**Remotely driven tracked robot for bomb disposal**

**Who needs it, and why**
- Police and army bomb disposal teams, who must inspect, move or disrupt a suspect object while everyone stays at a distance.
- A specialist builder will make 60 a year. Teams keep their robots for years and repair them in their own workshops.

**What it must do**
- Lift 11 kg at full reach, at least 1.2 m from the arm's base, and 27 kg close in.
- Drag a 90 kg load (880 N pull).
- Grip and turn a 60 mm mortar round.
- Show the operator the scene all round, from at least 1.2 m above the floor.
- Climb stairs of 40°, and free itself when its belly has grounded.
- Drive at 4.5 km/h on paved ground.
- Work for 3 hours on a charge. The supply is 24 V, to suit the teams' vehicles.

**Limits**
- Pass an 800 mm doorway as it normally drives.
- Pass a 700 mm aisle after the crew has narrowed it without tools.
- Packed for the van: 1,500 mm long and 1,200 mm high at most.
- Mass: 250 kg at most.

**Environment and safety**
- Rain, mud and a rinse with a hose afterwards.
- Control by radio, with a cable as the second way.
- A stop button or a lost link ends all motion. The arm must not drop, and the cameras must stay on.
- The team's disruptor is fired through terminals on the arm. That circuit is locked by a key and is electrically separate from everything else.

**Cost**
- A premium product: function and dependability come before price. Worn drives must still be replaceable one by one, with ordinary workshop tools.

**Design reasoning**

**What the loads ask**

The robot comes to about 207 kg. I plan on 220, inside the 250 kg limit, which leaves room for 11 kg in the gripper. Dragging takes 880 N, or 440 N a side. A 40° stair takes 220 × 9.81 × sin 40° = 1,387 N, or 694 N a side. At full reach the 11 kg load sets the shoulder; close in, the 27 kg load sets the elbow. The 800 mm door and the 700 mm aisle together decide the running gear.

**Wheels that come off a tracked machine**

With a 180 mm rise, the nosings of a 40° stair lie 280 mm apart. A short track bridges barely two of them. A fixed track over a metre long would bridge enough, but it scrubs in every turn and cannot lift a grounded belly. So I put the axles 538 mm apart and hang a pair of 343.5 mm tracked flippers on each. Laid flat, they stretch the base to 1,225 mm. For paved ground there are four 304 mm tyres outside the tracks.

Each wheel sits on a stainless adapter with three 10 mm dogs and one detent pin. If one wheel takes a side's whole peak of 135 N m, each dog carries 135 / 0.026 / 3 = 1.7 kN, or 22 MPa in shear. Pulling the pin frees the wheel.

One motor drives each side, and the main belt turns that side's second hub, so all four wheels pull. The motors are 215 mm long and the hull is 204 mm wide inside, so they cannot lie end to end. One lies across the front and the other across the rear, and the two drives are alike, turned half round. Each gives 39 N m through a 12:28 chain, about 87 N m at the hub after losses. Dragging needs 440 × 0.152 = 67 N m.

A chain in its own plane would widen the robot. I split the main pulley into two rims 22 mm apart and run the 17 mm chain between them, where the belt's guide rib runs too. The price is that the endless chain comes off only with its hub.

**Flippers that can carry the robot, and survive a fall**

On its tyres, a flipper's tip touches the floor at about 15° down, with a lever of 332 mm. When both pairs share the weight evenly, each needs 1,079 N × 0.332 m = 358 N m. The drive is rated at 396 N m.

A hard landing could break the teeth, so the flippers' worm wheel is held between two 9° steel cones under disc springs of 10.8 kN. At a friction of 0.10 it slips at 2 × 10,800 × 0.10 × 0.027 / sin 9° = 373 N m, and at 0.15 at 559 N m. A chosen spacer sets it to 465 N m on the bench.

The flipper frames are split along the belt's middle. With the outer half and its idler off, the endless belt slides on whole.

**One worm set for six axes**

Two flipper axles, torso, shoulder, elbow and wrist pitch all need high torque at about 10°/s. Coaxial planetary gears would stick out sideways from each joint and leave all holding to the brake. A worm lets the motor lie along the link and leaves the joint's middle free for cables. At a 5.7° lead angle I don't trust it to lock under vibration, so each of these motors also has a spring brake.

All six axes use module 2.5, 30 teeth and 50 mm centres, with a polished steel worm on a bronze wheel. That makes 360 sets a year from one set of tools. At 44 % efficiency the axes compare like this, with the arm's own mass estimated at 29 kg:

- Shoulder: 11 kg at 1.377 m is 149 N m, and the arm adds about 170. Rated 396, and limited to 550 by current.
- Elbow: 265 N at 0.732 m is 194 N m, and forearm and hand add about 65. Rated 290.
- Wrist pitch: 265 N at 0.352 m is 93 N m, plus about 15. Rated 198.
- Torso: rated 132 N m, enough to swing the stretched arm on a cross slope of about 24°.

The joint shafts are 42CrMo4 with an 18 mm bore, on two taper roller bearings. Their weakest section under torque is 32 mm across, beside the splines. It sees 95 MPa at 550 N m.

**An arm that folds over the deck**

At the hull's centre the arm would lose 280 mm of forward reach and block the battery hatch. I put the torso 280 mm ahead of centre and fold the arm back over the deck, with the forearm beside the upper arm. The two worms lie along the upper arm's straight keel. Their 158 mm motors leave 75 mm between them, which takes the 72 mm axis board.

The hand slides 150 mm out of the wrist on a self-locking Tr8 screw beside the tube, because the roll motor fills the tube itself. The screw drive is rated at 390 N. Roll is endless, with 25 N m, and a slip ring feeds the gripper. One worm closes both fingers. They share 36 N m, so on a 60 mm round each rubber pad presses with about 18 / (0.090 × cos 30°) = 231 N. Past its pad each finger ends in a hook 11 mm deep. It takes up only half the finger's width, so the two hooks pass each other as the jaws close, and it stands far enough out to clear the round.

**Eyes, batteries and wires**

A fixed mast would break the height limit, so two stages of 305 mm rise on a telescopic screw, which holds without power. The camera's tilt axis goes from 813 to 1,423 mm.

Two sealed lead-acid batteries would cost less, and their 23 kg would steady the robot, but aged to 80 % they would last only 2.4 hours. I choose two 12.8 V 35 Ah lithium iron phosphate ones of the same common U1 size, with a charger for such cells. Their 10 kg or so sit low between the axles. The two traction amplifiers draw 140 A at their peak, so I ask for batteries that bear 150. They must also take 45 A back, since down a 40° stair at the tracks' full speed the drives return at most 1,387 × 0.78 / 25.6 = 42 A. On tyres at 5.0 km/h it would be 1,387 × 1.39 / 25.6 = 75 A, so down such slopes the program must hold them to the tracks' 2.8 km/h. Full or frozen, such cells take little or nothing, so the amplifiers' supply needs a braking resistor with its own switch, which isn't in the model yet; braking is to be tested in both states.

Six cables run through the torso and shoulder bores, and four through the elbow. The stop button cuts the contactor's coil line: motor power goes, the brakes fed by the axis boards close, and so do the traction brakes, which draw their current from that line. The 12 V for cameras and boards stays. A watchdog on the main board, outside the software, cuts the same line half a second after its last pulse. The program may pulse it only on a valid message from the operator, so a hung program or a lost link ends all motion too. The firing pair runs from its keyed unit to insulated posts on the forearm and meets no board.

**Making sixty a year**

Casting patterns and moulds would not pay back at this volume. Arm links, gearboxes and flipper frames are milled from 6061; shafts, hubs and rims are turned. The hull is two laser-cut 15 mm side plates welded to a folded 5 mm pan. Its axle seats are bored after welding, since weld distortion would put them out of line. The rounded wrist cover and camera pod are sintered in nylon, which needs no mould.

Assembly starts with the hull, traction motors, flipper gearboxes and cross shafts. Then come cranks, hubs with their chains, belts and flippers. The deck goes on already dressed with torso and mast foot, followed by batteries and boards, arm, mast and wheels.

**Check against the brief**

- 11 kg at 1.2 m: met on torque, at 1,377 mm. Tipping about the front axle is roughly 325 N m against 436, by estimated masses; to be tested, above all sideways with the wheels off.
- 27 kg close in: met by the joints with the wrist drawn in and the upper arm near upright. Held by friction alone it would need a coefficient of 265 / 462 = 0.57, which wet pads may not give. So the hand points down, and the hooked fingertips carry the load from beneath or by its handle. Under a bar 60 mm thick it spreads each jaw with 265 / 2 × tan 47.2° = 143 N, less than the 231 that the pads press; to be tested.
- 880 N drag: met on torque. At 207 kg it needs a ground friction of 0.43.
- 60 mm round: the jaws take it; grip to be tested.
- View from 1.2 m: met, at 1,423 mm, with full pan. The inner tube then overlaps the middle one by only 69 mm, so sway is to be tested.
- 40° stairs: 60 N m a side on the tracks, within the rating; 105 on tyres, within the peak only, so either the time that the motors bear this must be worked out, or the wheels come off first. Grip and balance to be tested.
- Freeing itself: to be tested. The rated 396 N m covers 358 only while both pairs share the weight evenly, and if the clutch's friction falls to 0.10, its slip at 373 N m leaves less still. Each pair's true share must be worked out from the centre of mass, and motor, springs and worm wheel made stronger if it asks more than they give.
- 4.5 km/h: met on tyres, at 5.0. The tracks alone give 2.8, so lowered flippers scrub while the tyres drive.
- 3 hours: an estimate. A mean of 220 W takes 660 Wh. Lead-acid batteries of this size give only about four fifths of their nominal 840 Wh at this rate, and 2.4 hours when aged to 80 %. The lithium iron phosphate ones hold 25.6 × 35 = 896 Wh, and 717 when aged alike. That is only 9 % above the estimated need, so the mean draw must be measured.
- 24 V supply: met by two 12.8 V batteries in series, at 25.6 V. The charger has still to be chosen, and must run from the teams' vehicles.
- 800 mm door: met, at 722. 700 mm aisle: met, at 612 over the adapters.
- Packed size: met, at about 1,350 long and 1,070 high. Mass: met, at about 207 kg.
- Rain and hose: gaskets, lip seals and wipers are in place; to be tested.
- Radio and cable: both fitted. Stop button and lost link: the contactor cuts motor power. If the main board's program alone held the traction brakes, it could hang and let the robot roll down a slope, so these brakes hang on the contactor's coil line, which the stop button and the watchdog both cut; to be tested with the main board's software.
- Separate firing circuit: not shown yet. The pair and its posts meet no board, but the keyed unit takes its supply and command from the main board, so all rests on its isolated output. Its maker must state what voltage that withstands; insulation to be tested.
- Repair: each drive can be replaced without the others, but a flipper's worm wheel comes out only after its hubs, cranks and cross shaft. The batteries lie under the board tray, so changing them is a workshop job too.
- Cost: not costed.

Two more weak spots are mine. On its tracks the hull clears the floor by only 18 mm, because the batteries set its depth. The worm wheels are small for their load and count as wearing parts. At 550 N m their roots see 125 MPa in shear. By DIN 3996 aluminium bronze bears 128, but they are listed in phosphor bronze, which bears about 92, or 405 N m: less than the flippers' clutch lets through. Before release their material must change to CuAl10Ni5Fe4. With 0.2 mm of backlash each, shoulder, elbow and wrist pitch add up to about 15 mm of play at the stretched gripper.

design.py (build123d, millimetres) builds the pieces and their assembly, and ends with product, the parts list, where each made piece names the folder of its shop programs. Part 1 of 5:

FILE: design.py
"""Tracked bomb disposal robot: four flippers, four removable wheels, a six-axis arm with gripper, and a camera mast.

The front is toward -x and the left side toward -y. Six axes share one worm set.
"""
import cmath
import functools
from collections import defaultdict, namedtuple
from contextlib import contextmanager
from math import acos, asin, atan, cos, degrees, hypot, pi, radians, sin, sqrt, tan

from build123d import *


SlideKey = namedtuple("SlideKey", "width length depth screw span")  # depth is that of its keyway

# ---- Hull
HULL_X, HULL_Y, HULL_BOTTOM, HULL_TOP = 390, 117, 75, 246.5
SIDE_T, PAN_T, PAN_RADIUS, PAN_CHINE, WELD_LAND = 15, 5, 8, 70, 4
INNER_Y, FLOOR_Z = HULL_Y - SIDE_T, HULL_BOTTOM + PAN_T
GASKET_T, GASKET_FREE, DECK_T, TRAY_T = 1, 1.2, 6, 3  # a steel ring at each screw stops the lid gasket's squeeze at 17 %
SPONGE_T, SPONGE_FREE = 3.5, 5  # the deck gasket is squeezed by 1.5, which takes up the bow of the welded rim
DECK_Z = HULL_TOP + SPONGE_T + DECK_T
DECK_SCREWS = [(x, s * (HULL_Y - SIDE_T / 2)) for x in (-375, -285, -195, 195, 285, 375) for s in (-1, 1)]
HATCH_X, HATCH_Y, HATCH_SCREWS = 135, 100, [(x, s * (HULL_Y - SIDE_T / 2)) for x in (-96, 0, 96) for s in (-1, 1)]
LID_X, LID_Y, LID_H, LID_WALL, VENT_AT = 160, 112, 29, 3, (0, 13)
LID_SCREWS = [(x, s * 106) for x in (-144, -48, 48, 144) for s in (-1, 1)]
TRAY_X, TRAY_Y, TRAY_SCREWS = 150, 60, [(a * 143, b * 50) for a in (-1, 1) for b in (-1, 1)]
BATTERY, BATTERY_PLAY, STOP_BAR, TERMINAL_H, PAD_AT = (132, 197, 165), 1, 10, 5, 100  # the largest case of BCI group U1
GUARD_L, GUARD_W, GUARD_WALL, GUARD_Z, RAIL_W, RAIL_T, RAIL_GROOVE = 264, 60, 5, 123, 40, 20, 4
GUARD_SCREWS, RAIL_SCREWS, PLUG_SCREWS = (-105, -35, 35, 105), (-75, 0, 75), [(10, 184), (35, 184), (105, 184)]
GUARD_PLUGS, GUARD_NOTCH = [(0, -20), (0, 20)], (19, 14)
AMPLIFIER_AT, AMPLIFIER_SCREWS = (300, 208), [(-40, 0), (40, 0)]
NOSE_Z, NOSE_LAMP_Y, TOW_Y, TOW_Z = 218, 55, 75, 175
STOP_AT, ISOLATOR_AT, WHIP_AT, SPEAKER_AT = (268, 38), (240, -12), (364, -62), (-192, -76)
BRACKET_X, BRACKET_TOP, BRACKET_W, BRACKET_H, BRACKET_T, BRACKET_AT, BRACKET_FEET = 85, 60, 40, 32, 2, (-15, -8), [(-76, 0), (76, 0)]
FIRING_SCREWS = [(-40, 0), (5, 0), (40, 0)]
CONTACTOR_Z, CONTACTOR_SPAN, FUSE_AT, FUSE_SPAN, FUSE_PITCH, PANEL_FUSE_Y = 172, 60, (-20, -34), 68, 9, 20
DECK_GLANDS = [(-204, 88), (200, 80), (368, 58), (-176, 88)]

# ---- Running gear
AXLE_X, AXLE_Z = 269, 152  # 81 pitches of main belt
TYRE_D, TYRE_W, TYRE_Y, TYRE_LUGS, LUG_H = 304, 116, 302, 20, 8
RIM_D, RIM_SEAT_D, RIM_BORE, RIM_W, RIM_PCD, RIM_BOLTS = 164, 140, 100, 92, 124, 8
FLIPPER_L, FRONT_FLIPPER_RISE, REAR_FLIPPER_RISE = 343.5, 1, -3.5  # 56 pitches of flipper belt, stretched by 0.6 to 800 N
BELT_W, BELT_T, CLEAT_H = 44, 6, 9
BELT_PITCH, TOOTH_H, TOOTH_TIP, TOOTH_FLANK = 20, 5, 6.5, 20  # DIN 7721-1 T20
MAIN_BELT_Y, FLIPPER_BELT_Y = 153, 206
PULLEY_R, IDLER_R, IDLER_FLANGE_R = 84.5, 49.5, 57
PULLEY_TEETH, IDLER_TEETH = 27, 16  # main and flipper belts run at one speed
GROOVE_W, GROOVE_FLANK, GROOVE_EDGE = 12.6, 25, 1.2  # DIN 7721-2 T20, form N
GROOVE_ROOT = 4.2  # under the tooth's tip the groove is round, which suits an end mill and takes dirt
RIB_W, RIB_H, RIB_WAY = 21, 8, 22  # the main belt's guide rib runs between the two rims of each pulley, as does the chain
CHAIN_PITCH, SPROCKET_TEETH, PINION_TEETH, SPROCKET_T, CHAIN_W = 12.7, 28, 12, 7.2, 17  # ISO 606 08B-1, with its width over the rivets
CHAIN_LINKS, CHAIN_CENTRES, PINION_W, PINION_BORE = 36, 96.1, 16, 18
HUB_Y, HUB_RIM_Y = MAIN_BELT_Y + SPROCKET_T / 2, MAIN_BELT_Y + RIB_WAY / 2
HUB_START_Y, HUB_END_Y, HUB_SPIGOT, HUB_BOSS, SPROCKET_PCD, SPROCKET_BOLTS, ADAPTER_PCD, DOG_PCD = 138, 230, 70, 98, 85, 9, 96, 52
WHEEL_FACE_Y, RIM_WEB, WHEEL_SPIGOT, WHEEL_SEAT, WHEEL_SEAT_L, VALVE_Z = 280, 12, 20, 70, 24, 14
WHEEL_PIN_Y = WHEEL_FACE_Y + RIM_WEB + 4.1
SKIRT_R, SKIRT_T, FRAME_HALF_W, FRAME_WEB, TONGUE_HALF_W = 92, 3, 26, 13, 6
CRANK_Y, CRANK_T, CRANK_BOSS = 119, 10, 32
HUB_BEARING_Y = CRANK_Y + CRANK_BOSS + 3
STRIP, STRIP_AT, STRIP_SCREWS = (180, 40, 6), 180, [(-70, 11), (0, 11), (70, 11)]
BRIDGE_SCREWS, FRAME_SCREWS = [(x, y) for x in (124, 150) for y in (-20, 20)], [(268, -36), (268, 36)]
BRIDGE_DOWELS, BRIDGE_DOWEL, BRIDGE_DOWEL_L = [(137, -22), (137, 22)], 8, 20
TENSIONER_AT, TENSIONER_BOLT_Z = (142, 218), 25  # the main belt is stretched by 0.8 to 800 N
SLIDE_Z, SLIDE_TRAVEL, SLIDE_T, SLIDE_LIP, SLIDE_SCREWS = 225, 30, 9, 3, [(x, y) for x in (-20, 20) for y in (-22, 8)]  # the travel takes up 11 mm of belt
SLIDE_NUT_W, SLIDE_NUT_NECK = 22, 14
TRACTION_D, TRACTION_PILOT, TRACTION_PCD, TRACTION_SLOT, TRACTION_TRAVEL = 80, 50, 65, (176, 122), 6  # the motor slides, and takes up 7.5 mm of chain
TRACTION_AT = (AXLE_X - sqrt(CHAIN_CENTRES ** 2 - (AXLE_Z - TRACTION_SLOT[1]) ** 2), TRACTION_SLOT[1])
MOTOR_PLATE, MOTOR_PLATE_T, MOTOR_GASKET_T = (-60, 50, -47, 47), 5, 1
MOTOR_PLATE_FACE, MOTOR_PLATE_BOLTS = MOTOR_GASKET_T + MOTOR_PLATE_T, [(36, 37), (36, -37), (-36, -37), (-49, 22)]  # the last bolt keeps clear of the tensioner
TRACTION_BOLTS = [(TRACTION_SLOT[0] + x, TRACTION_SLOT[1] + y) for x, y in MOTOR_PLATE_BOLTS]
FLIPPER_WHEEL_Y, GEARBOX_SCREWS, GEARBOX_DOWELS = 77, [(34, 42), (-34, 42), (43, -22), (-43, -22)], [(-44, 22), (0, 48.5)]
CROSS_SHAFT_D, FLIPPER_SENSOR_SPAN, CONE_D, CONE_ANGLE, DISC_SPRING = 45, 72, 52, 9, (36, 71, 4, 5)  # DIN 2093 A 71: bore, diameter, thickness, fitted height

# ---- Worm set and joint, about the wheel's axis; the worm lies along X at -Y and its motor at +X
MODULE, WHEEL_TEETH, FLANK_ANGLE, CENTRES, WORM_BACKLASH, BACKLASH = 2.5, 30, 25, 50, 0.2, 0.15
RIM_BEVEL, ROOT_ROOM = 2.5, 0.17  # the room between the worm's tip and the wheel's root is in modules
WHEEL_D, WHEEL_W, HUB_W, WORM_L, CHAMBER_D = 82, 24, 28, 36, 84
WORM_SEAT, WORM_BEARING = 29, (17, 40, 13.25)  # ISO 355 30203
CAP_FACE, MOTOR_FACE, CAP_SCREW, MOTOR_PILOT, MOTOR_HEX, WORM_SOCKET = 50, 52, 18, 18, 10, 15
MOTOR_FEET = [(across, behind) for across in (-11, 11) for behind in (14, 50)]
SHAFT_D, SHAFT_BORE, FLANGE_D, FLANGE_PCD, FLANGE_T, FLANGE_SUNK = 35, 18, 70, 54, 10, 10
FLANGE_DOWEL, FLANGE_DOWEL_L, FLANGE_DOWEL_OUT = 8, 16, 7
KEY_W, KEY_H, KEY_L, CRANK_KEY_L, KEYSEAT, KEYWAY_TO = 10, 8, 28, 32, 5, 20.8  # DIN 6885 A
CRANK_KEYS, CLUTCH_KEYS = ("+X", "-X"), ("+X", "+Y", "-X", "-Y")
SPLINE_MODULE, SPLINE_TEETH, SPLINE_FLANK, SPLINE_PLAY, SPLINE_L = 0.6, 56, 25, 0.04, 20  # full-depth involute splines, centred on their flanks
SPLINE_TIP, SPLINE_BORE, SPLINE_START = SPLINE_MODULE * (SPLINE_TEETH + 2), 32.8, HUB_W / 2 - SPLINE_L
END_BEARING, WHEEL_BOSS = (32, 52, 14), 39.5  # ISO 355 329/32; the wheel's splines pass over its seat
JOINT_BEARING, AXLE_BEARING, HUB_BEARING, IDLER_BEARING = (35, 55, 14), (35, 62, 14), (30, 55, 13), (20, 42, 12)
SENSOR_D, SENSOR_T, SENSOR_Z, SENSOR_EAR, CABLE_ROOM = 48, 5.5, 35, 26, 52
CARRIER_D, CARRIER_END, CARRIER_SEAL = 64, 34.5, (32, 42, 4)
CASE_BACK, CASE_SPLIT, BAY_FLOOR, COVER_FACE, BULGE_FACE, COVER_ROUND, BULGE_BEVEL = -32, 25, -26, 45, 55, 6, 9

# ---- Arm
TORSO_X, TORSO_D, TORSO_SIDE, TORSO_BASE_T, TURRET_D, TURRET_T = -280, 156, 90, 27, 130, 11
TORSO_BOSS = TORSO_D // 2 - CAP_FACE  # the worm's boss reaches on to the housing's front
TURRET_TOP, CABLE_WAY, CABLE_WAY_W, CABLE_WAY_L, CABLE_SLOT_W, LOOM_R = CASE_BACK - 1 - TURRET_T, 9, 16, 42, 14, 3.4
TORSO_SCREWS = [(64 * cos(radians(a)), 64 * sin(radians(a))) for a in range(0, 181, 36)] + [(-35, -81), (35, -81)]
SHOULDER_Z, UPRIGHT_R, UPRIGHT_T, UPRIGHT_SCREWS = 448, 39, 44, [(x, y) for x in (-26, 26) for y in (24, 46)]
ARM_FACE_Y = 13  # the upright and the forearm lie beyond this plane, the upper arm and the wrist before it
UPPER_L, FORE_L, LOBE_R, UPPER_KEEL, FORE_KEEL, ARM_WAIST = 495, 380, 46, 85, 80, 6
UPPER_RISE, FORE_RISE, TOOL_RISE, TOOL_ROLL = 3.2, 10.6, 17, 40
UPPER_SCREWS = [(x, y) for u, y in ((-43, -18), (60, 15), (130, 1), (5, -80), (130, -80)) for x in (u, UPPER_L - u)] + [(UPPER_L / 2, 1), (UPPER_L / 2, -80)]
FORE_SCREWS = [(-43, 18), (60, -12), (160, -14.5), (283.5, -24), (330, -22), (5, 75), (110, 75), (205, 75), (330, 42)]
FIRING_POSTS, ACCESSORY_AT, POST_SEAT, POST_WALL, POST_BUSH, POST_COLLAR = [(270, 14), (297, 14)], (310, -5), -28, -19, 8, 2
UPPER_BOARD_AT, FORE_BOARD_AT = (UPPER_L / 2, -30), (268, 13)

# ---- Wrist and gripper, along the tool axis from the pitch axis
WRIST_OFFSET, WRIST_R, WRIST_TAIL, WRIST_FRONT, WRIST_WALL, WRIST_SEAM = 62, 53, 58, 124, 3, -18
PLATE_INNER, PLATE_OUTER, LEDGE_Y, BAY_X = 36, 61, 33, 16
NOSE_T, COLLAR_D, COLLAR_END, NOSE_SCREWS = 10, 76, 165.5, [(-40, 53), (-10, 53), (18, 53)]
TUBE_D, TUBE_BACK, TUBE_FRONT, TUBE_WEB, STROKE = 60, -46.5, 180, 76, 150
TUBE_BORE, WEB_T, WEB_HOLE_R, ROLL_PCD, SLIP_RING_L, SET_SCREW_TIP = 53, 5, 21.5, 36, 18, 24.8
FLEX_T, FLEX_R = 0.3, TUBE_BORE / 2 - 0.25  # the grip's flat cable lies between the roll gearhead and the tube
BUSH_D, BUSH_BACK, BUSH_FRONT, BUSH_LAND, CRADLE_X, WIPER_T, WIPER_GRIP = 68, 104, 161, 14, 14, 3, 0.25
TUBE_KEY, TUBE_KEY_Z, KEY_BOSS = SlideKey(8, 22, 2.5, 4, 22), 147, 42
LEAD_AT, LEAD_D, LEAD_PITCH, LEAD_BEARING = (33.5, 27.5), 8, 1.5, (6, 17, 9)  # ISO 2904 Tr8 x 1.5, beside the tube
YOKE_T, YOKE_SPIGOT, YOKE_BORE, YOKE_NUT_D, YOKE_NUT_L = 4.5, 10, 44, 14, 12
SPUR_MODULE, SPUR_TEETH, SPUR_W, SPUR_BOSS, SPUR_HEX, SPUR_ANGLE, SPUR_POCKET = 0.8, 29, 4, 2.5, 5, 46, 7.5
SPUR_CENTRES, YOKE_BACK = SPUR_MODULE * SPUR_TEETH, TUBE_BACK - YOKE_T
KEEPER_T, BLOCK_T, BLOCK_WALL, BLOCK_SCREWS, EXTENSION_PCD, EXTENSION_PILOT = 2, 10.5, 4, [(5, -16), (0, 17)], 20, 11
SMALL_MOTOR_SCREWS, SMALL_HEX, SMALL_SOCKET = [(x, y) for x in (-20, -35) for y in (-13, 13)], 8, 11.5
ROLL_BEARING, ROLL_SEATS = (40, 52, 7), (126, 172)  # 61808
PALM_BACK, PALM_FRONT, PALM_T, PALM_SLOT, PALM_SLOT_L, PALM_SCREWS = 188, 246, 32, 13, 42.4, [(y, z) for y in (-25, 25) for z in (-10, 10)]
GRIP_MODULE, GRIP_TEETH, GRIP_WHEEL_D, GRIP_WHEEL_W, GRIP_WORM_L, GRIP_HEX, GRIP_SOCKET, GRIP_BEARING = 1.5, 27, 44.5, 12, 20, 6, 8.5, (10, 26, 8)
DRIVE_PIVOT, IDLE_PIVOT, KNUCKLE, FORK_X = (220, 29.3), (212, 59), (-16, 28), 7
LINK_L, LINK_W, IDLE_LINK_W, LINK_T, LINK_HEX, LINK_ANGLE, PIN_D, PIN_PLAY = 90, 22, 14, 5, 10, 30, 8, 0.04
LINK_END = (DRIVE_PIVOT[0] + LINK_L * cos(radians(LINK_ANGLE)), DRIVE_PIVOT[1] + LINK_L * sin(radians(LINK_ANGLE)))
IDLE_SPAN = complex(*LINK_END) + complex(*KNUCKLE) - complex(*IDLE_PIVOT)
GRIP_X, ROUND_D, PAD_T, PAD_SQUEEZE = 352, 58, 3, 0.4
HOOK_AT, HOOK_T, HOOK_L = 27, 5, 11  # a fingertip's hook: its distance from the pad's middle, thickness and depth
HOOD_SCREWS, COVER_SCREWS, GREASE_PLUG = [(0, 51), (10, 51)], [(20, 54), (95, 54)], (15, 5)

# ---- Mast and head, from the deck up
MAST_X, MAST_STAGE, MAST_TUBES = 337, 305, ((38, 2, 26, 429), (32, 3, 50, 454), (25, 3, 80, 470))  # diameter, wall, from, to
FOOT_PCD, HEAD_Z, COLLAR_H = 72, 471, 16
SUMP_Z, DRAIN_D, MAST_SEAL, MAST_MOTOR_PCD = 20, 4, (14, 20, 3), 26
MAST_KEY_Z, MAST_WIPER_Z, MAST_WIPER_T, MAST_WIPER_W = 7, 13, 2, 4  # heights in a collar, from its tube's end
MAST_KEY, MAST_KEY_SEAT, COLLAR_PLAY, NUT_PLAY = SlideKey(5, 10, 1.8, 3, 17), 5.5, 0.35, 0.8  # the play takes drawn tube to EN 754-7 with its anodising
HEAD_FRONT, HEAD_BACK, HEAD_BASE, HEAD_TOP, HEAD_NEAR, HEAD_SPLIT, HEAD_FAR, TILT_Z = -54, 91, 31, 138, -30, 19, 41, 86
PAN_NEAR = HEAD_NEAR + 4
HEAD_BEARING, HEAD_SCREWS, HEAD_FEET = (20, 32, 7), [(-47, 42), (-46, 130), (81, 130), (85.5, 42)], [(-30, 30), (74, 30)]
HEAD_GLAND, TILT_CABLE_R, TILT_CABLE_ANGLE = (58, -8), 34, 128
MICROPHONE_X, SEAM_W, SEAM_DEPTH, PAN_LIP, PAN_LIP_T, PAN_PLUG = 12, 2, 0.8, 4, 2, (54, 8)
POD_D, POD_W, POD_PCD, LENS_Y = 120, 77, 102, 29
POD_RING, POD_GROOVE_D, POD_GROOVE_W, POD_GROOVE_Z = (110, 2), 110.9, 2.7, -4.5  # ISO 3601-2, squeezed by 22 %
RADIO, RADIO_AT, RADIO_CLAMPS = (150, 76, 128), (51, 24, 235), (262, 336)
RADIO_SCREW_X, PINCH_X = (36, 45), 26
RADIO_GLANDS = [(-35, 38), (10, 20), (45, 45)]
CORD_AT, CORD_R, CORD_PITCH, CORD_TURNS = (42, 124, 320), 18, 6.2, 16.5  # the coil of the head's cord hangs behind the radio

# ---- Boards
AXIS_BOARD, MAIN_BOARD, BOARD_T, BOARD_INSET, BOARD_HOLE = (72, 52), (110, 100), 1.6, 4, 3.2
AXIS_POWER = {"motor a": -20, "supply": 0, "motor b": 20}  # these lie flat, with their mouths at the edge toward -y
AXIS_PLUGS = {"sensor a": (-21, 21), "bus in": (-7.5, 21), "bus out": (7.5, 21), "sensor b": (21, 21), "brake a": (-32.5, 12), "brake b": (31.5, 12), "accessory": (-26, 14.25)}
MAIN_PLUGS = {"coil": (-40, -43), "nose": (-27, -43), "audio": (-12, -43), "front amplifier": (4, -43), "tether": (21, -43), "logic": (38, -50),
              "arm": (-13, 43), "bus": (3, 43), "mast": (20, 43), "rear amplifier": (37, 43), "stop": (48, -12), "firing": (48, 12)}
TRAY_AXIS_BOARDS, TRAY_MAIN_BOARD = [(-98, -29), (-98, 29), (-22, 29)], (78, 0)

DOWEL_PRESS, CONE_PRESS, RING_PRESS = 0.03, 0.05, 0.02  # interference; a ball bearing's ring sits in N7
SHIM = 0.5  # chosen to set the play of a pair of bearings
PITCH, GLAND_PITCH = {3: 0.5, 4: 0.7, 5: 0.8, 6: 1, 8: 1.25, 10: 1.5, 12: 1.75}, 1.5  # ISO 261 coarse, IEC 60423
CLEAR = {3: 3.4, 4: 4.5, 5: 5.5, 6: 6.6, 8: 9, 10: 11, 12: 13.5}  # ISO 273 medium
ALU, ALU_SHEET, STEEL, PLATE_STEEL = "aluminium 6061-T6", "aluminium 5052-H32", "alloy steel 42CrMo4", "structural steel S355"
HARD_ALU, STAINLESS, BRONZE = "aluminium 7075-T6", "stainless steel 304", "phosphor bronze"
WHEEL_BRONZE = "aluminium bronze CuAl10Ni5Fe4, CW307G"
TAN, GREY, DARK, BLACK, CREAM = "#c9b386 paint", "#8f8b86 paint", "#5d5853 paint", "#1d1e22 paint", "#ece6c8 plastic"
ANODISED = "#1d1e22 anodised"

X, Y, Z = Vector(1, 0, 0), Vector(0, 1, 0), Vector(0, 0, 1)
SIDES = {"+X": X, "-X": -X, "+Y": Y, "-Y": -Y, "+Z": Z, "-Z": -Z}
RAIL_LEAN = asin((PULLEY_R - IDLER_R) / FLIPPER_L)
RAILS = {name: Vector(sin(RAIL_LEAN), s * cos(RAIL_LEAN), 0) for name, s in (("+rail", 1), ("-rail", -1))}  # the slanted edges of a flipper
SIDES.update(RAILS)
CUT = Mode.SUBTRACT


# ======================================================================== features

Feature = namedtuple("Feature", "kind side at d depth through extra")
PIECES, MAKERS, OPEN = {}, {}, []


def piece(name, material, finish, bought=None, **more):
    """Lists a piece, and keeps its turned profile and its table of holes for the shop."""
    def listed(function):
        @functools.cache
        @functools.wraps(function)
        def make():
            OPEN.append(make)
            part = function()
            OPEN.pop()
            return part
        make.holes, make.profile, make.undrilled, make.title, make.material = [], None, None, name, material
        source = {"bought": bought} if bought else {"folder": function.__name__.removeprefix("make_")}
        PIECES[name], MAKERS[name] = {**source, "material": material, "finish": finish, **more}, make
        return make
    return listed


def at(origin, z=Z, x=None):
    """A place: its origin, and where its Z and X point."""
    return Plane(origin, x_dir=x or (Y if abs(Vector(z).X) > 0.9 else X), z_dir=z).location


def bolt_circle(pcd, count, first=0, centre=(0, 0)):
    return [(centre[0] + pcd / 2 * cos(a), centre[1] + pcd / 2 * sin(a)) for a in (radians(first + 360 * k / count) for k in range(count))]


def corners(dx, dy, centre=(0, 0)):
    return [(centre[0] + a * dx, centre[1] + b * dy) for a in (-1, 1) for b in (-1, 1)]


def board_holes(size, centre=(0, 0)):
    return corners(size[0] / 2 - BOARD_INSET, size[1] / 2 - BOARD_INSET, centre)


def on(side, level, points=((0, 0),)):
    """Places on the face that looks to that side; the points give the other two coordinates in the order x, y, z, or the way along a rail and z."""
    if side in RAILS:
        out = RAILS[side]
        along = (X - out * out.X).normalized()
        return [at(out * level + along * p[0] + Z * p[1], out, along) for p in points]
    k = "XYZ".index(side[1])
    return [at((*p[:k], level, *p[k:]), SIDES[side]) for p in points]


def level(z):
    return z if isinstance(z, Plane) else Plane.XY.offset(z)


def outline(points, z=0):
    """A sketch through corners (x, y) or (x, y, radius)."""
    spots, ends = [complex(*p[:2]) for p in points], []
    for k, p in enumerate(points):
        a, b = [(q - spots[k]) / abs(q - spots[k]) for q in (spots[k - 1], spots[(k + 1) % len(spots)])]
        r, half = (p[2] if len(p) > 2 else 0), abs(cmath.phase(a / b)) / 2
        arc = (a * r / tan(half), (a + b) / abs(a + b) * r * (1 / sin(half) - 1), b * r / tan(half)) if r else (0,)
        ends.append([((spots[k] + q).real, (spots[k] + q).imag) for q in arc])
    with BuildSketch(level(z), mode=Mode.PRIVATE) as sketch:
        with BuildLine():
            for before, here in zip(ends[-1:] + ends, ends):
                if abs(complex(*before[-1]) - complex(*here[0])) > 1e-6:
                    Line(before[-1], here[0])
                if len(here) > 1:
                    ThreePointArc(*here)
        make_face()
    return sketch.sketch


def rect(x0, x1, y0, y1, z=0, r=0):
    return outline([(x0, y0, r), (x1, y0, r), (x1, y1, r), (x0, y1, r)], z)


def discs(d, z=0, points=((0, 0),)):
    with BuildSketch(level(z), mode=Mode.PRIVATE) as sketch:
        with Locations(*points):
            Circle(d / 2)
    return sketch.sketch


def slots(width, length, z=0, centre=(0, 0), count=1, angle=0):
    """A slot by the distance of its two centres, repeated round the origin."""
    with BuildSketch(level(z), mode=Mode.PRIVATE) as sketch:
        with PolarLocations(0, count), Locations(centre):
            SlotCenterToCenter(length, width, rotation=angle)
    return sketch.sketch


def hexagon(flats, z=0):
    with BuildSketch(level(z), mode=Mode.PRIVATE) as sketch:
        RegularPolygon(flats / 2, 6, major_radius=False)
    return sketch.sketch


def runs(wheels):
    """The straight runs of a belt laid anticlockwise round wheels (x, y, r): start, end and outward normal."""
    found = []
    for a, b in zip(wheels, wheels[1:] + wheels[:1]):
        span = complex(*b[:2]) - complex(*a[:2])
        normal = span / abs(span) * cmath.exp(-1j * acos((a[2] - b[2]) / abs(span)))
        found.append((complex(*a[:2]) + a[2] * normal, complex(*b[:2]) + b[2] * normal, normal))
    return found


def wrap(wheels, grow=0, z=0):
    """The sketch that a belt round these wheels encloses."""
    wheels = [(x, y, r + grow) for x, y, r in wheels]
    lines = runs(wheels)
    with BuildSketch(level(z), mode=Mode.PRIVATE) as sketch:
        with BuildLine():
            for (x, y, r), before, after in zip(wheels, lines[-1:] + lines, lines):
                middle = complex(x, y) + r * before[2] * cmath.exp(0.5j * (cmath.phase(after[2] / before[2]) % (2 * pi)))
                ThreePointArc(*[(p.real, p.imag) for p in (before[1], middle, after[0])])
                Line(*[(p.real, p.imag) for p in after[:2]])
        make_face()
    return sketch.sketch


def turn(*points, place=Location(), mode=Mode.ADD):
    """Revolves a profile of (diameter, z) or (diameter, z, chamfer) about Z."""
    spots, profile = [complex(p[0] / 2, p[1]) for p in points], []
    for k, p in enumerate(points):
        beside = (spots[k - 1], spots[(k + 1) % len(spots)])
        profile += [spots[k] + (q - spots[k]) / abs(q - spots[k]) * p[2] for q in beside] if len(p) > 2 else [spots[k]]
    profile = [(p.real, p.imag) for p in profile]
    OPEN[-1].profile = OPEN[-1].profile or profile
    revolve(outline(profile, Plane(place * Plane.XZ.location)), Axis.Z.located(place), mode=mode)


def steps(*lengths, z=0, bore=0, place=Location()):
    """A stepped round body from z up: each step is (diameter, where it ends)."""
    starts = [z] + [end for _, end in lengths]
    turn((bore, z), *[p for (d, end), start in zip(lengths, starts) for p in ((d, start), (d, end))], (bore, starts[-1]), place=place)


def sink_hole(body, kind, side, height, points, d, depth, through, extra, profile):
    make = OPEN[-1]
    make.undrilled = make.undrilled or body.part
    places = on(side, height, points)
    make.holes += [Feature(kind, side, tuple(p.position), d, depth, through, extra) for p in places]
    cutter = Solid.revolve(outline([(0, 0), *profile], Plane.XZ).face(), 360, Axis.Z)
    add([p * cutter for p in places], mode=CUT)


def point(d, depth):
    return [(d / 2, -depth), (0, -depth - d / 2 * tan(radians(20)))]


def drill(body, side, height, points, d, depth, blind=False, sink=0):
    """Drilled holes, countersunk to the diameter sink."""
    mouth = [(sink / 2, 0), (d / 2, (d - sink) / 2)] if sink else [(d / 2, 0)]
    sink_hole(body, "drill", side, height, points, d, depth, not blind, sink, mouth + (point(d, depth) if blind else [(d / 2, -depth), (0, -depth)]))


def counterbore(body, side, height, points, d, depth):
    sink_hole(body, "counterbore", side, height, points, d, depth, False, 0, [(d / 2, 0), (d / 2, -depth), (0, -depth)])


def screw_holes(body, side, height, points, m, depth, head=0):
    """Clearance holes; head is the depth of a counterbore, or "sunk" for ISO 10642."""
    if head and head != "sunk":
        counterbore(body, side, height, points, {3: 6, 4: 7.5, 5: 9.5, 6: 11, 8: 14.5}[m], head)
        drill(body, side, height - head * (1 if side[0] == "+" else -1), points, CLEAR[m], depth - head)
    else:
        drill(body, side, height, points, CLEAR[m], depth, sink=2.24 * m if head else 0)


def tap(body, side, height, points, m, depth, through=False, pitch=None):
    pitch = pitch or PITCH[m]
    floor = [(0, -depth)] if through else [((m - pitch) / 2, -depth), *point(m - pitch, depth + 3 * pitch)]
    sink_hole(body, "tap", side, height, points, m, depth, through, pitch, [(m / 2, 0), (m / 2, -depth), *floor])


def ream(body, side, height, points, d, depth, through=True):
    floor = [(0, -depth)] if through else [(d / 2 - 0.1, -depth), *point(d - 0.2, depth + 1)]
    sink_hole(body, "ream", side, height, points, d, depth, through, 0.3, [(d / 2 + 0.3, 0), (d / 2, -0.3), (d / 2, -depth), *floor])


def seat(body, side, height, d, depth, points=((0, 0),), through=False, lead=0.5):
    """A bored H7 seat with its lead-in."""
    mouth = [(d / 2 + lead, 0), (d / 2, -lead)] if lead else [(d / 2, 0)]
    sink_hole(body, "seat", side, height, points, d, depth, through, lead, [*mouth, (d / 2, -depth), (0, -depth)])


def keyseat(body, side, radius, z, length=KEY_L, width=KEY_W, depth=KEYSEAT):
    """A round-ended slot along a shaft that lies on Z."""
    make, mouth = OPEN[-1], SIDES[side] * radius + Z * z
    make.undrilled = make.undrilled or body.part
    make.holes.append(Feature("keyseat", side, tuple(mouth), width, depth, False, length))
    extrude(slots(width, length - width, Plane(mouth, x_dir=Z, z_dir=SIDES[side])), -depth, mode=CUT)


def seam(body, x, y, z0, z1):
    """An upright groove in the face that looks to -Y."""
    make, mouth = OPEN[-1], Vector(x, y, (z0 + z1) / 2)
    make.undrilled = make.undrilled or body.part
    make.holes.append(Feature("seam", "-Y", tuple(mouth), SEAM_W, SEAM_DEPTH, False, z1 - z0))
    extrude(slots(SEAM_W, z1 - z0, Plane(mouth, x_dir=Z, z_dir=-Y)), -SEAM_DEPTH, mode=CUT)


def pitch_radius(module, teeth):
    return module * teeth / 2


def worm_lead(module):
    return pi * module


def half_tooth(module, teeth, q, flank=20, backlash=0):
    """Half the angle that an involute tooth takes up at the radius q."""
    r, angle = pitch_radius(module, teeth), radians(flank)
    local = acos(min(r * cos(angle) / q, 1))
    return (module * pi / 2 - backlash) / 2 / r + tan(angle) - angle - tan(local) + local


def cut_teeth(module, teeth, width, z=0, angle=20, backlash=BACKLASH):
    """Cuts involute gaps in a blank that lies about that z; a tooth stands on +X."""
    r = pitch_radius(module, teeth)
    root = r - 1.25 * module
    radii = (max(root, r * cos(radians(angle))), r, r + 1.2 * module)

    def flank(q, hand):
        half = half_tooth(module, teeth, q, angle, backlash)
        return q * cos(pi / teeth + hand * (pi / teeth - half)), q * sin(pi / teeth + hand * (pi / teeth - half))

    with BuildSketch(level(z - (width + 1) / 2), mode=Mode.PRIVATE) as gap:
        with BuildLine():
            for hand in (-1, 1):
                ThreePointArc(*[flank(q, hand) for q in radii])
                if radii[0] > root:
                    Line(flank(radii[0], hand), flank(root, hand))
            for q in (root, radii[2]):
                Line(flank(q, -1), flank(q, 1))
        make_face()
    cutter = extrude(gap.sketch, width + 1, dir=Z, mode=Mode.PRIVATE)
    with PolarLocations(0, teeth):
        add(cutter, mode=CUT)


def spline_bore():
    """The corners of a splined bore; a gap lies on +X."""
    flank = [(d / 2, half_tooth(SPLINE_MODULE, SPLINE_TEETH, d / 2, SPLINE_FLANK)) for d in (SPLINE_BORE, SHAFT_D)]
    gap = [(q, -half) for q, half in flank] + flank[::-1]
    return [(q * cos(a + 2 * pi * k / SPLINE_TEETH), q * sin(a + 2 * pi * k / SPLINE_TEETH)) for k in range(SPLINE_TEETH) for q, a in gap]


def throat_flank(gear, z, height, hand):
    """A point of the flank that the worm sweeps out in the gap on +X, in the plane z; height runs from 0 at the root to 1 outside the rim."""
    r, lead = pitch_radius(gear.module, gear.teeth), worm_lead(gear.module)
    root = gear.centres - sqrt((gear.centres - r + (1 + ROOT_ROOM) * gear.module) ** 2 - z ** 2)
    q = root + height * (gear.d / 2 + gear.module * (0.1 + 2 * (z / gear.width) ** 2) - root)

    def touched(angle):
        depth = gear.centres - q * cos(angle)
        over = (hypot(depth, z) - gear.centres + r) / gear.module  # beyond 1 lies the tip clearance, which holds the root's fillet
        rounded = gear.fillet * max(1 - sqrt(abs(1 + ROOT_ROOM - over) / ROOT_ROOM), 0) ** 2
        half = lead / 4 + WORM_BACKLASH / 2 - gear.module * (over * tan(radians(FLANK_ANGLE)) + rounded)
        return angle + (hand * half + lead * atan(z / depth) / (2 * pi) - q * sin(angle)) / r
    widest = hand * max(hand * touched(acos(root / q) * k / 40) for k in range(-40, 41))
    return q * cos(widest), q * sin(widest), z


def root_sag(gear, width):
    """How far the rounded root hangs below its two edges."""
    return 0.75 * gear.fillet * width ** 2


def bevelled_rim(gear):
    """A worm wheel's rim in profile; its bevels point at the worm's axis."""
    w, inner = gear.width / 2, gear.d - 2 * RIM_BEVEL
    flat = w * (2 * gear.centres - gear.d) / (2 * gear.centres - inner)
    return (inner, -w), (gear.d, -flat), (gear.d, flat), (inner, w)


def cut_throated_teeth(gear):
    """Hollows the rim of a blank that lies about z = 0, and cuts teeth that wrap round a right-hand worm; a gap lies on -X."""
    throat = gear.centres - pitch_radius(gear.module, gear.teeth) - gear.module
    revolve(discs(2 * throat, Plane.XZ, [(-gear.centres, 0)]), Axis.Z, mode=CUT)
    sections = []
    for k in range(-5, 6):
        left, right = [[throat_flank(gear, (gear.width + 0.2) * k / 10, (n / 8) ** 2, hand) for n in range(9)] for hand in (-1, 1)]
        flanks = [Edge.make_spline([Vector(p) for p in points], parameters=list(range(9))) for points in (left, right[::-1])]
        a, b = Vector(right[0]), Vector(left[0])
        root = Edge.make_spline([a, (a + b) / 2 - X * root_sag(gear, (a - b).length), b], parameters=[0, 1, 2])
        sections.append(Wire([flanks[0], Edge.make_line(left[-1], right[-1]), flanks[1], root]))
    with PolarLocations(0, gear.teeth, 180):
        add(Solid.make_loft(sections), mode=CUT)


def cut_worm(module, radius, length):
    """Cuts one right-hand start in a blank that lies about z = 0; a gap lies on +X there."""
    lead, root, tip = worm_lead(module), radius - 1.25 * module, radius + 1.2 * module
    half = [lead / 4 + (q - radius) * tan(radians(FLANK_ANGLE)) for q in (root, tip)]
    with BuildLine(mode=Mode.PRIVATE) as path:
        Helix(lead, lead, radius)
    groove = sweep(outline([(root, -half[0]), (tip, -half[1]), (tip, half[1]), (root, half[0])], Plane.XZ), path.line, is_frenet=True, mode=Mode.PRIVATE)
    turns = int(length / 2 / lead + 1.5)
    for k in range(-turns, turns):
        add(Pos(0, 0, k * lead) * groove, mode=CUT)


def groove_side(radius):
    """One side of the belt groove on +X: the root's centre, both ends of the flank, and the centre and end of the rounded edge."""
    along, corner = cmath.rect(1, radians(GROOVE_FLANK)), cmath.rect(radius, asin(GROOVE_W / 2 / radius))
    inward, offset = along * 1j, (corner / along).imag
    root = complex((GROOVE_ROOT - offset) / along.imag)
    edge = along * complex(sqrt((radius + 0.02 - GROOVE_EDGE) ** 2 - (offset + GROOVE_EDGE) ** 2), offset + GROOVE_EDGE)
    return root, root + GROOVE_ROOT * inward, edge - GROOVE_EDGE * inward, edge, edge + GROOVE_EDGE * edge / abs(edge)


def belt_grooves(radius, teeth, z0, z1):
    root, low, high, _, end = [Vector(p.real, p.imag) for p in groove_side(radius)]
    with BuildSketch(level(z0), mode=Mode.PRIVATE) as groove:
        with BuildLine():
            Line(low, high)
            TangentArc(high, end, tangent=high - low)
            Polyline(end, (radius + 2, end.Y), (radius + 2, 0))
            mirror(about=Plane.XZ)
            ThreePointArc(low, root - X * GROOVE_ROOT, (low.X, -low.Y))
        make_face()
    cutter = extrude(groove.sketch, z1 - z0, dir=Z, mode=Mode.PRIVATE)
    with PolarLocations(0, teeth):
        add(cutter, mode=CUT)


def rim_edges(body, z, axis=Axis.Z):
    """The outer edges of the flat faces at that height."""
    return [e for f in body.faces().filter_by(axis).filter_by_position(axis, z - 0.01, z + 0.01) for e in f.outer_wire().edges()]


WormGear = namedtuple("WormGear", "module teeth centres d width fillet")  # fillet: what it adds to the root's flank, in modules
JOINT_GEAR = WormGear(MODULE, WHEEL_TEETH, CENTRES, WHEEL_D, WHEEL_W, 0.135)
GRIP_GEAR = WormGear(GRIP_MODULE, GRIP_TEETH, DRIVE_PIVOT[1], GRIP_WHEEL_D, GRIP_WHEEL_W, 0.01)
WORM_R = CENTRES - pitch_radius(MODULE, WHEEL_TEETH)
GRIP_WORM_R = DRIVE_PIVOT[1] - pitch_radius(GRIP_MODULE, GRIP_TEETH)
WORM_END = WORM_SEAT + WORM_BEARING[2]


def worm_bores(body, x=0, toward=1, y=-CENTRES, bay=False, face=CAP_FACE):
    """The worm's bearing bore, the threads of its cap, and the seat and screws of its motor, which in a link's bay stands on its foot."""
    side, floor = "-X" if toward > 0 else "+X", x + toward * WORM_END
    seat(body, side, x - toward * face, WORM_BEARING[1], face + WORM_END, [(y, 0)])
    counterbore(body, side, floor, [(y, 0)], 28, 1)
    drill(body, side, floor + toward, [(y, 0)], MOTOR_PILOT, MOTOR_FACE - WORM_END - 1)
    if bay:
        screw_holes(body, "-Z", CASE_BACK, [(x + toward * (MOTOR_FACE + behind), y + across) for across, behind in MOTOR_FEET], 5, BAY_FLOOR - CASE_BACK, head="sunk")
    else:
        tap(body, "+X", MOTOR_FACE, corners(CAP_SCREW, CAP_SCREW, (y, 0)), 5, 12)
    tap(body, side, x - toward * face, corners(CAP_SCREW, CAP_SCREW, (y, 0)), 5, 10)


def joint_bores(body, points=((0, 0),)):
    """The wheel's chamber, and the seats of the inner bearing and the lip seal."""
    seat(body, "+Z", CASE_SPLIT, CHAMBER_D, CASE_SPLIT + HUB_W / 2, points)
    seat(body, "+Z", -HUB_W / 2, JOINT_BEARING[1], JOINT_BEARING[2], points)
    seat(body, "+Z", -HUB_W / 2 - JOINT_BEARING[2], 47, 4, points, through=True)


def cover_bores(body, points=((0, 0),), through=False):
    """The seat of the bearing carrier, the angle sensor's room, and the cables' behind it."""
    shoulder, floor = CARRIER_END + 0.3, SENSOR_Z + SENSOR_T + 0.2
    seat(body, "-Z", CASE_SPLIT, CARRIER_D, shoulder - CASE_SPLIT, points)
    seat(body, "-Z", shoulder, SENSOR_D, floor - shoulder, points)
    seat(body, "-Z", floor, 44, CABLE_ROOM - floor, points, through, lead=0)


def slide_key(key, reach):
    """A flat key that hangs from a screwed flange, and slides along Y."""
    half = key.span / 2 + key.screw + 0.5
    with BuildPart() as part:
        extrude(rect(-half, half, -key.length / 2 - 1, key.length / 2 + 1, r=2), key.screw)
        extrude(slots(key.width - 0.03, key.length - key.width, angle=90), 0.2 - reach - key.depth)
        screw_holes(part, "+Z", key.screw, bolt_circle(key.span, 2), key.screw, key.screw)
    return part.part


def key_window(body, key, side, face, z, wall):
    """Where a slide key passes a collar, and its two threads."""
    keyseat(body, side, face, z, key.length, key.width, wall + 1)
    tap(body, side, face, bolt_circle(key.span, 2, 0, (0, z)), key.screw, wall + 5, through=True)


def slide_keyway(body, key, side, radius, z, stroke, end):
    """The keyway of a sliding tube whose key stands at z. Its inner end stops the stroke; the other runs out, so that the wiper's tongue never leaves it."""
    low, high = z - stroke - key.length / 2 - 0.1, end + key.width
    keyseat(body, side, radius, (low + high) / 2, high - low, key.width + 0.1, key.depth)


def keyed_wiper(d, outside, thickness, key):
    """A flat wiper that grips a sliding tube; its tongue, on +X, fills the keyway."""
    half = key.width / 2 + WIPER_GRIP
    with BuildPart() as wiper:
        extrude(discs(outside), thickness)
        extrude(discs(d - 2 * WIPER_GRIP), thickness, mode=CUT)
        extrude(rect(d / 2 - key.depth - WIPER_GRIP, d / 2 + 2, -half, half, r=0.5), thickness)
    return wiper.part


def flange_dowels(first=0, centre=(0, 0)):
    """Two dowels between a joint flange's screws carry its torque."""
    return bolt_circle(FLANGE_PCD, 2, first + 30, centre)


def flange_seat(body, side, face, first=0, centre=(0, 0)):
    """Where a link takes a joint shaft's flange and dowels."""
    seat(body, side, face, FLANGE_D, FLANGE_SUNK, [centre])
    ream(body, side, face - FLANGE_SUNK * SIDES[side].Z, flange_dowels(first, centre), FLANGE_DOWEL + 0.02, FLANGE_DOWEL_OUT + 1, through=False)


# ======================================================================== hull

def side_plate(tensioner_x):
    """Seen from outside, with the traction motor and the flipper gearbox at +X."""
    end, foot, axles = HULL_X + WELD_LAND, HULL_BOTTOM - WELD_LAND, [(-AXLE_X, AXLE_Z), (AXLE_X, AXLE_Z)]
    with BuildPart() as plate:
        extrude(outline([(-end, HULL_TOP), (-end, foot + PAN_CHINE + 2, 16), (PAN_CHINE + 2 - end, foot, 16), (end - PAN_CHINE - 2, foot, 16), (end, foot + PAN_CHINE + 2, 16), (end, HULL_TOP)]), SIDE_T)
        extrude(slots(TRACTION_D, TRACTION_TRAVEL, 0, TRACTION_SLOT), SIDE_T, mode=CUT)
        seat(plate, "+Z", SIDE_T, AXLE_BEARING[1] - RING_PRESS, AXLE_BEARING[2] - 1, axles)
        seat(plate, "+Z", 2, 56, 2, axles, through=True, lead=0)
        tap(plate, "+Z", SIDE_T, TRACTION_BOLTS, 8, SIDE_T, through=True)
        tap(plate, "+Z", SIDE_T, [(tensioner_x + x, SLIDE_Z + y) for x, y in SLIDE_SCREWS], 5, SIDE_T, through=True)
        screw_holes(plate, "+Z", SIDE_T, [(AXLE_X - x, AXLE_Z - y) for x, y in GEARBOX_SCREWS], 8, SIDE_T, head=8.5)
        ream(plate, "+Z", SIDE_T, [(AXLE_X - x, AXLE_Z - y) for x, y in GEARBOX_DOWELS], 6.02, SIDE_T)
        screw_holes(plate, "+Z", SIDE_T, [(-AMPLIFIER_AT[0] + x, AMPLIFIER_AT[1]) for x, _ in AMPLIFIER_SCREWS], 5, SIDE_T, head="sunk")
        tap(plate, "+Z", SIDE_T, [(x, GUARD_Z) for x in GUARD_SCREWS] + [(x * tensioner_x / abs(tensioner_x), z) for x, z in PLUG_SCREWS], 6, SIDE_T, through=True)
        tap(plate, "+Y", HULL_TOP, [(x, SIDE_T / 2) for x, y in DECK_SCREWS if y > 0], 6, 15)
        tap(plate, "+Y", HULL_TOP, [(x, SIDE_T / 2) for x, y in HATCH_SCREWS if y > 0], 5, 13)
    return plate.part


@piece("Left side plate", ALU, GREY)
def make_left_side_plate():
    return side_plate(TENSIONER_AT[0])


@piece("Right side plate", ALU, GREY)
def make_right_side_plate():
    return side_plate(-TENSIONER_AT[0])


@piece("Belly pan", ALU_SHEET, GREY)
def make_belly_pan():
    def skin(inset):
        x, z, chine, r = HULL_X - inset, HULL_BOTTOM + inset, PAN_CHINE - inset * (1 - tan(pi / 8)), PAN_RADIUS + PAN_T - inset
        return [(-x, HULL_TOP), (-x, z + chine, r), (chine - x, z, r), (x - chine, z, r), (x, z + chine, r), (x, HULL_TOP)]
    with BuildPart() as pan:
        extrude(outline(skin(0) + skin(PAN_T)[::-1], Plane.XZ), INNER_Y, both=True)
        drill(pan, "-X", -HULL_X, [(y, NOSE_Z) for y in (-NOSE_LAMP_Y, 0, NOSE_LAMP_Y)], 16.5, PAN_T)
        screw_holes(pan, "-X", -HULL_X, [(s * CONTACTOR_SPAN / 2, CONTACTOR_Z) for s in (-1, 1)], 5, PAN_T)
        drill(pan, "+X", HULL_X, [(s * y, NOSE_Z) for s in (-1, 1) for y in (NOSE_LAMP_Y, PANEL_FUSE_Y)], 16.5, PAN_T)  # tether and charging sockets, two fuses
        drill(pan, "-X", -HULL_X, [(-TOW_Y, TOW_Z), (TOW_Y, TOW_Z)], CLEAR[10], PAN_T)
    return pan.part


@piece("Battery stop", ALU, GREY)
def make_battery_stop():
    with BuildPart() as bar:
        extrude(rect(-STOP_BAR / 2, STOP_BAR / 2, -70, 70), STOP_BAR)
    return bar.part


DECK_TORSO_SCREWS = [(TORSO_X + x, -y) for x, y in TORSO_SCREWS]
SPEAKER_SCREWS = [(SPEAKER_AT[0], SPEAKER_AT[1] + y) for y in (-10, 10)]


@piece("Deck", ALU, TAN)
def make_deck():
    notch = [(HATCH_X, TRAY_Y, 5), (TRAY_X, TRAY_Y, 5), (TRAY_X, HATCH_Y, 8)]  # the battery hatch has a cable way at each corner
    end = [(x, -y, r) for x, y, r in notch[::-1]] + notch
    with BuildPart() as deck:
        extrude(rect(-HULL_X - WELD_LAND, HULL_X + WELD_LAND, -HULL_Y, HULL_Y, r=4), DECK_T)
        extrude(outline(end + [(-x, -y, r) for x, y, r in end]), DECK_T, mode=CUT)
        extrude(discs(40, 0, [(TORSO_X, 0), (MAST_X, 0)]), DECK_T, mode=CUT)
        extrude(discs(22.5, 0, [STOP_AT, ISOLATOR_AT]), DECK_T, mode=CUT)  # IEC 60947-5-1, 22 mm
        extrude(discs(16.5, 0, [WHIP_AT, *DECK_GLANDS]), DECK_T, mode=CUT)
        extrude(discs(8, 0, [SPEAKER_AT]), DECK_T, mode=CUT)
        screw_holes(deck, "+Z", DECK_T, DECK_SCREWS, 6, DECK_T)
        screw_holes(deck, "+Z", DECK_T, HATCH_SCREWS, 5, DECK_T, head="sunk")
        screw_holes(deck, "+Z", DECK_T, DECK_TORSO_SCREWS, 8, DECK_T)
        screw_holes(deck, "+Z", DECK_T, SPEAKER_SCREWS, 4, DECK_T)
        tap(deck, "+Z", DECK_T, LID_SCREWS + TRAY_SCREWS, 4, DECK_T, through=True)
        screw_holes(deck, "+Z", DECK_T, bolt_circle(FOOT_PCD, 4, 45, (MAST_X, 0)), 6, DECK_T)
    return deck.part


@piece("Deck gasket", "foam", "black rubber")  # closed-cell EPDM sponge
def make_deck_gasket():
    with BuildPart() as gasket:
        extrude(rect(-HULL_X - WELD_LAND, HULL_X + WELD_LAND, -HULL_Y, HULL_Y, r=4), SPONGE_FREE)
        extrude(rect(PAN_T - HULL_X, HULL_X - PAN_T, -INNER_Y, INNER_Y, r=2), SPONGE_FREE, mode=CUT)
        extrude(discs(10, 0, DECK_SCREWS + HATCH_SCREWS), SPONGE_FREE, mode=CUT)
    return gasket.part


@piece("Battery lid", ALU, GREY)
def make_battery_lid():
    with BuildPart() as lid:
        extrude(rect(-LID_X, LID_X, -LID_Y, LID_Y, r=10), LID_H)
        fillet(rim_edges(lid, LID_H), 2)
        extrude(rect(8 - LID_X, LID_X - 8, -HATCH_Y, HATCH_Y, r=11), LID_H - LID_WALL, mode=CUT)
        screw_holes(lid, "+Z", LID_H, LID_SCREWS, 4, LID_H, head=5.5)
        screw_holes(lid, "+Z", LID_H, [(BRACKET_AT[0] + x, BRACKET_AT[1] + y) for x, y in BRACKET_FEET], 4, LID_WALL)
        tap(lid, "+Y", LID_Y, [VENT_AT], 12, LID_Y - HATCH_Y, through=True, pitch=GLAND_PITCH)  # evens out the hull's pressure
    return lid.part


@piece("Lid gasket", "rubber EPDM", "black rubber")
def make_lid_gasket():
    with BuildPart() as gasket:
        extrude(rect(-LID_X, LID_X, -LID_Y, LID_Y, r=10), GASKET_FREE)
        extrude(rect(8 - LID_X, LID_X - 8, -HATCH_Y, HATCH_Y, r=11), GASKET_FREE, mode=CUT)
        extrude(discs(8, 0, LID_SCREWS), GASKET_FREE, mode=CUT)
    return gasket.part


TRAY_POSTS = [p for c in TRAY_AXIS_BOARDS for p in board_holes(AXIS_BOARD, c)] + board_holes(MAIN_BOARD, TRAY_MAIN_BOARD) + bolt_circle(FUSE_SPAN, 2, 0, FUSE_AT)

@piece("Board tray", STAINLESS, "stainless steel")
def make_board_tray():  # carries the boards and holds the batteries down
    with BuildPart() as tray:
        extrude(rect(-TRAY_X, TRAY_X, -TRAY_Y, TRAY_Y, r=5), TRAY_T)
        screw_holes(tray, "+Z", TRAY_T, TRAY_SCREWS, 4, TRAY_T)
        tap(tray, "+Z", TRAY_T, TRAY_POSTS, 3, TRAY_T, through=True)
    return tray.part


@piece("Battery pad", "foam", "black rubber")
def make_battery_pad():  # squeezed by 27 %
    with BuildPart() as pad:
        extrude(rect(-14, 14, -40, 40, r=3), 15)
    return pad.part


@piece("Battery cushion", "foam", "black rubber")
def make_battery_cushion():  # squeezed by 30 %
    with BuildPart() as cushion:
        extrude(rect(-110, 110, -12, 12, r=3), SPONGE_FREE)
    return cushion.part


@piece("Track guard", "aluminium 6063-T6", GREY)
def make_track_guard():
    half = GUARD_W / 2
    with BuildPart() as guard:
        extrude(rect(-half, half, -half, half, Plane.YZ), GUARD_L / 2, both=True)
        extrude(rect(GUARD_WALL - half, half - GUARD_WALL, GUARD_WALL - half, half - GUARD_WALL, Plane.YZ), GUARD_L / 2, both=True, mode=CUT)
        extrude(rect(GUARD_L / 2 - GUARD_NOTCH[0], GUARD_L, half - GUARD_NOTCH[1], GUARD_W), half, both=True, mode=CUT)  # room for the motor plate, one of its bolts and a spanner
        drill(guard, "-Y", -half, [(x, 0) for x in GUARD_SCREWS], 12, GUARD_WALL)
        tap(guard, "-Y", -half, GUARD_PLUGS, 5, GUARD_WALL, through=True)
        screw_holes(guard, "+Y", half, [(x, 0) for x in GUARD_SCREWS], 6, GUARD_WALL)
        tap(guard, "-Z", -half, [(x, -6) for x in RAIL_SCREWS], 4, GUARD_WALL, through=True)
    return guard.part


@piece("Slide rail", "HDPE", "#8a6f52 plastic")
def make_slide_rail():
    with BuildPart() as rail:
        extrude(rect(-GUARD_L / 2, GUARD_L / 2, -RAIL_W / 2, RAIL_W / 2), RAIL_T)
        extrude(rect(-GUARD_L / 2, GUARD_L / 2, -RIB_WAY / 2, RIB_WAY / 2), RAIL_GROOVE, mode=CUT)  # guides the belt's rib
        screw_holes(rail, "-Z", RAIL_GROOVE, [(x, 0) for x in RAIL_SCREWS], 4, RAIL_T - RAIL_GROOVE, head=5)
    return rail.part


@piece("Firing unit bracket", STAINLESS, BLACK)
def make_firing_unit_bracket():
    t, h = BRACKET_T, BRACKET_H
    half = [(BRACKET_X, 0), (BRACKET_X, t), (BRACKET_TOP, t, t), (BRACKET_TOP, h, 2 * t)]
    under = [(BRACKET_TOP - t, h - t, t), (BRACKET_TOP - t, 0, 2 * t)]
    with BuildPart() as bracket:
        extrude(outline(half + [(-p[0], *p[1:]) for p in half[::-1] + under[::-1]] + under, Plane.XZ), BRACKET_W / 2, both=True)
        screw_holes(bracket, "+Z", t, BRACKET_FEET, 4, t)
        screw_holes(bracket, "+Z", h, FIRING_SCREWS, 4, t)
    return bracket.part


# ======================================================================== worm set

@piece("Worm", STEEL, "steel")
def make_worm():
    tip, neck, d = 2 * (WORM_R + MODULE), 23, WORM_BEARING[0] + 0.01
    with BuildPart() as worm:
        turn((0, -42), (d, -42, 0.5), (d, -WORM_SEAT), (neck, -WORM_SEAT), (neck, -WORM_L / 2), (tip, -WORM_L / 2), (tip, WORM_L / 2), (neck, WORM_L / 2), (neck, WORM_SEAT), (d, WORM_SEAT), (d, 42, 0.5),
             (MOTOR_HEX, 42), (MOTOR_HEX, 24), (0, 22.2), place=Rot(0, 0, 45))
        cut_worm(MODULE, WORM_R, 2 * WORM_SEAT)  # the thread runs out through both necks, so that it screws into the wheel
        extrude(hexagon(MOTOR_HEX, 42), -WORM_SOCKET, mode=CUT)
    return worm.part


def cut_keyways(z0, z1, sides):
    for side in sides:
        extrude(rect(0, KEYWAY_TO, -KEY_W / 2, KEY_W / 2, Plane(Z * z0, x_dir=SIDES[side], z_dir=Z)), z1 - z0, mode=CUT)


# By DIN 3996 the wheels' flanks bear 1170 MPa for 1500 hours and their roots 128 in shear, which is 563 N m; 400 N m asks 790 and 91, and 550 N m 930 and 125.
@piece("Worm wheel", BRONZE, "bronze")
def make_worm_wheel():  # with three quarters of them bearing, its splines see 40 MPa at 550 N m
    h, w, bore = HUB_W / 2, WHEEL_W / 2, SPLINE_BORE - 0.2
    with BuildPart() as wheel:
        turn((bore, -h, 0.5), (WHEEL_BOSS, -h), (WHEEL_BOSS, -w), *bevelled_rim(JOINT_GEAR), (WHEEL_BOSS, w), (WHEEL_BOSS, h), (bore, h, 0.5))
        cut_throated_teeth(JOINT_GEAR)
        extrude(outline(spline_bore()), h, both=True, mode=CUT)
    return wheel.part


def cone_d(z):
    return CONE_D + 2 * z * tan(radians(CONE_ANGLE))


# Two cones grip the flippers' wheel with 10.8 kN, and a chosen spacer sets its slip. From friction 0.10 to 0.15 that is 373 to 559 N m:
# more than the 360 that lift the robot, and less than the teeth bear. The cones stretch the rim by 105 MPa at most.
@piece("Clutch wheel", BRONZE, "bronze")
def make_clutch_wheel():
    w = WHEEL_W / 2
    with BuildPart() as wheel:
        turn((cone_d(w), -w), *bevelled_rim(JOINT_GEAR), (cone_d(w), w), (cone_d(0.5), 0.5), (cone_d(0.5), -0.5))
        cut_throated_teeth(JOINT_GEAR)
    return wheel.part


@piece("Clutch cone", STEEL, "steel")
def make_clutch_cone():  # with three of its four keys bearing, their flanks see 185 MPa as it slips
    h = HUB_W / 2
    with BuildPart() as cone:
        turn((SHAFT_D + 0.05, 1, 0.5), *[(cone_d(min(z, h - 1)) + CONE_PRESS, z) for z in (1, h - 1, h)], (SHAFT_D + 0.05, h, 0.5))
        cut_keyways(0, h, CLUTCH_KEYS)
    return cone.part


@piece("Bearing carrier", ALU, "aluminium")
def make_bearing_carrier():  # shuts a joint's grease chamber, with the outer bearing and a lip seal
    h, shoulder = HUB_W / 2, HUB_W / 2 + END_BEARING[2] + SHIM
    _, seal, width = CARRIER_SEAL
    with BuildPart() as carrier:
        turn((END_BEARING[1], h, 0.5), (CHAMBER_D - 0.05, h, 0.5), (CHAMBER_D - 0.05, CASE_SPLIT), (CARRIER_D - 0.1, CASE_SPLIT), (CARRIER_D - 0.1, CARRIER_END, 0.5), (seal, CARRIER_END, 0.5),
             (seal, CARRIER_END - width), (44, CARRIER_END - width), (44, shoulder), (END_BEARING[1], shoulder))
    return carrier.part


@piece("Worm cap", HARD_ALU, ANODISED)
def make_worm_cap():
    spigot = WORM_END + SHIM - CAP_FACE
    with BuildPart() as cap:
        extrude(rect(-23, 23, -23, 23, r=5), 4)
        extrude(discs(WORM_BEARING[1] - 0.1), spigot)
        extrude(discs(32, spigot), 4, mode=CUT)
        screw_holes(cap, "+Z", 4, corners(CAP_SCREW, CAP_SCREW), 5, 4)
    return cap.part


def joint_shaft(flange_d, flange_t):
    """Profile of a hollow joint shaft: flange, seal land, bearing seat, the hob's run-out, splines, second seat, circlip groove, second seal land and sensor stub."""
    d, end, h, face = SHAFT_D + 0.01, END_BEARING[0] + 0.01, HUB_W / 2, CASE_BACK - 1
    shoulder, clip, groove = -h - JOINT_BEARING[2], h + END_BEARING[2], CIRCLIPS[END_BEARING[0]][1]
    return [(SHAFT_BORE, face - flange_t, 1), (flange_d, face - flange_t, 0.5), (flange_d, face, 0.5), (40, face), (40, shoulder, 0.5), (d, shoulder), (d, -h), (END_BEARING[0], -h),
            (END_BEARING[0], SPLINE_START), (SPLINE_TIP, SPLINE_START), (SPLINE_TIP, h - 0.2, 0.5), (end, h - 0.2), (end, clip), (groove, clip), (groove, clip + 1.6), (end, clip + 1.6),
            (end, CARRIER_END + 0.3, 0.5), (24, CARRIER_END + 0.3), (24, SENSOR_Z + SENSOR_T, 0.5), (SHAFT_BORE, SENSOR_Z + SENSOR_T, 1)]


def cut_splines():
    cut_teeth(SPLINE_MODULE, SPLINE_TEETH, SPLINE_L, SPLINE_START + SPLINE_L / 2, SPLINE_FLANK, SPLINE_PLAY)


@piece("Joint shaft", STEEL, "blackened steel")
def make_joint_shaft():
    with BuildPart() as shaft:
        turn(*joint_shaft(FLANGE_D - 0.05, FLANGE_T))
        tap(shaft, "-Z", CASE_BACK - 1 - FLANGE_T, bolt_circle(FLANGE_PCD, 6), 8, FLANGE_T, through=True)
        ream(shaft, "-Z", CASE_BACK - 1 - FLANGE_T, flange_dowels(), FLANGE_DOWEL - DOWEL_PRESS, FLANGE_T)
        cut_splines()
    return shaft.part
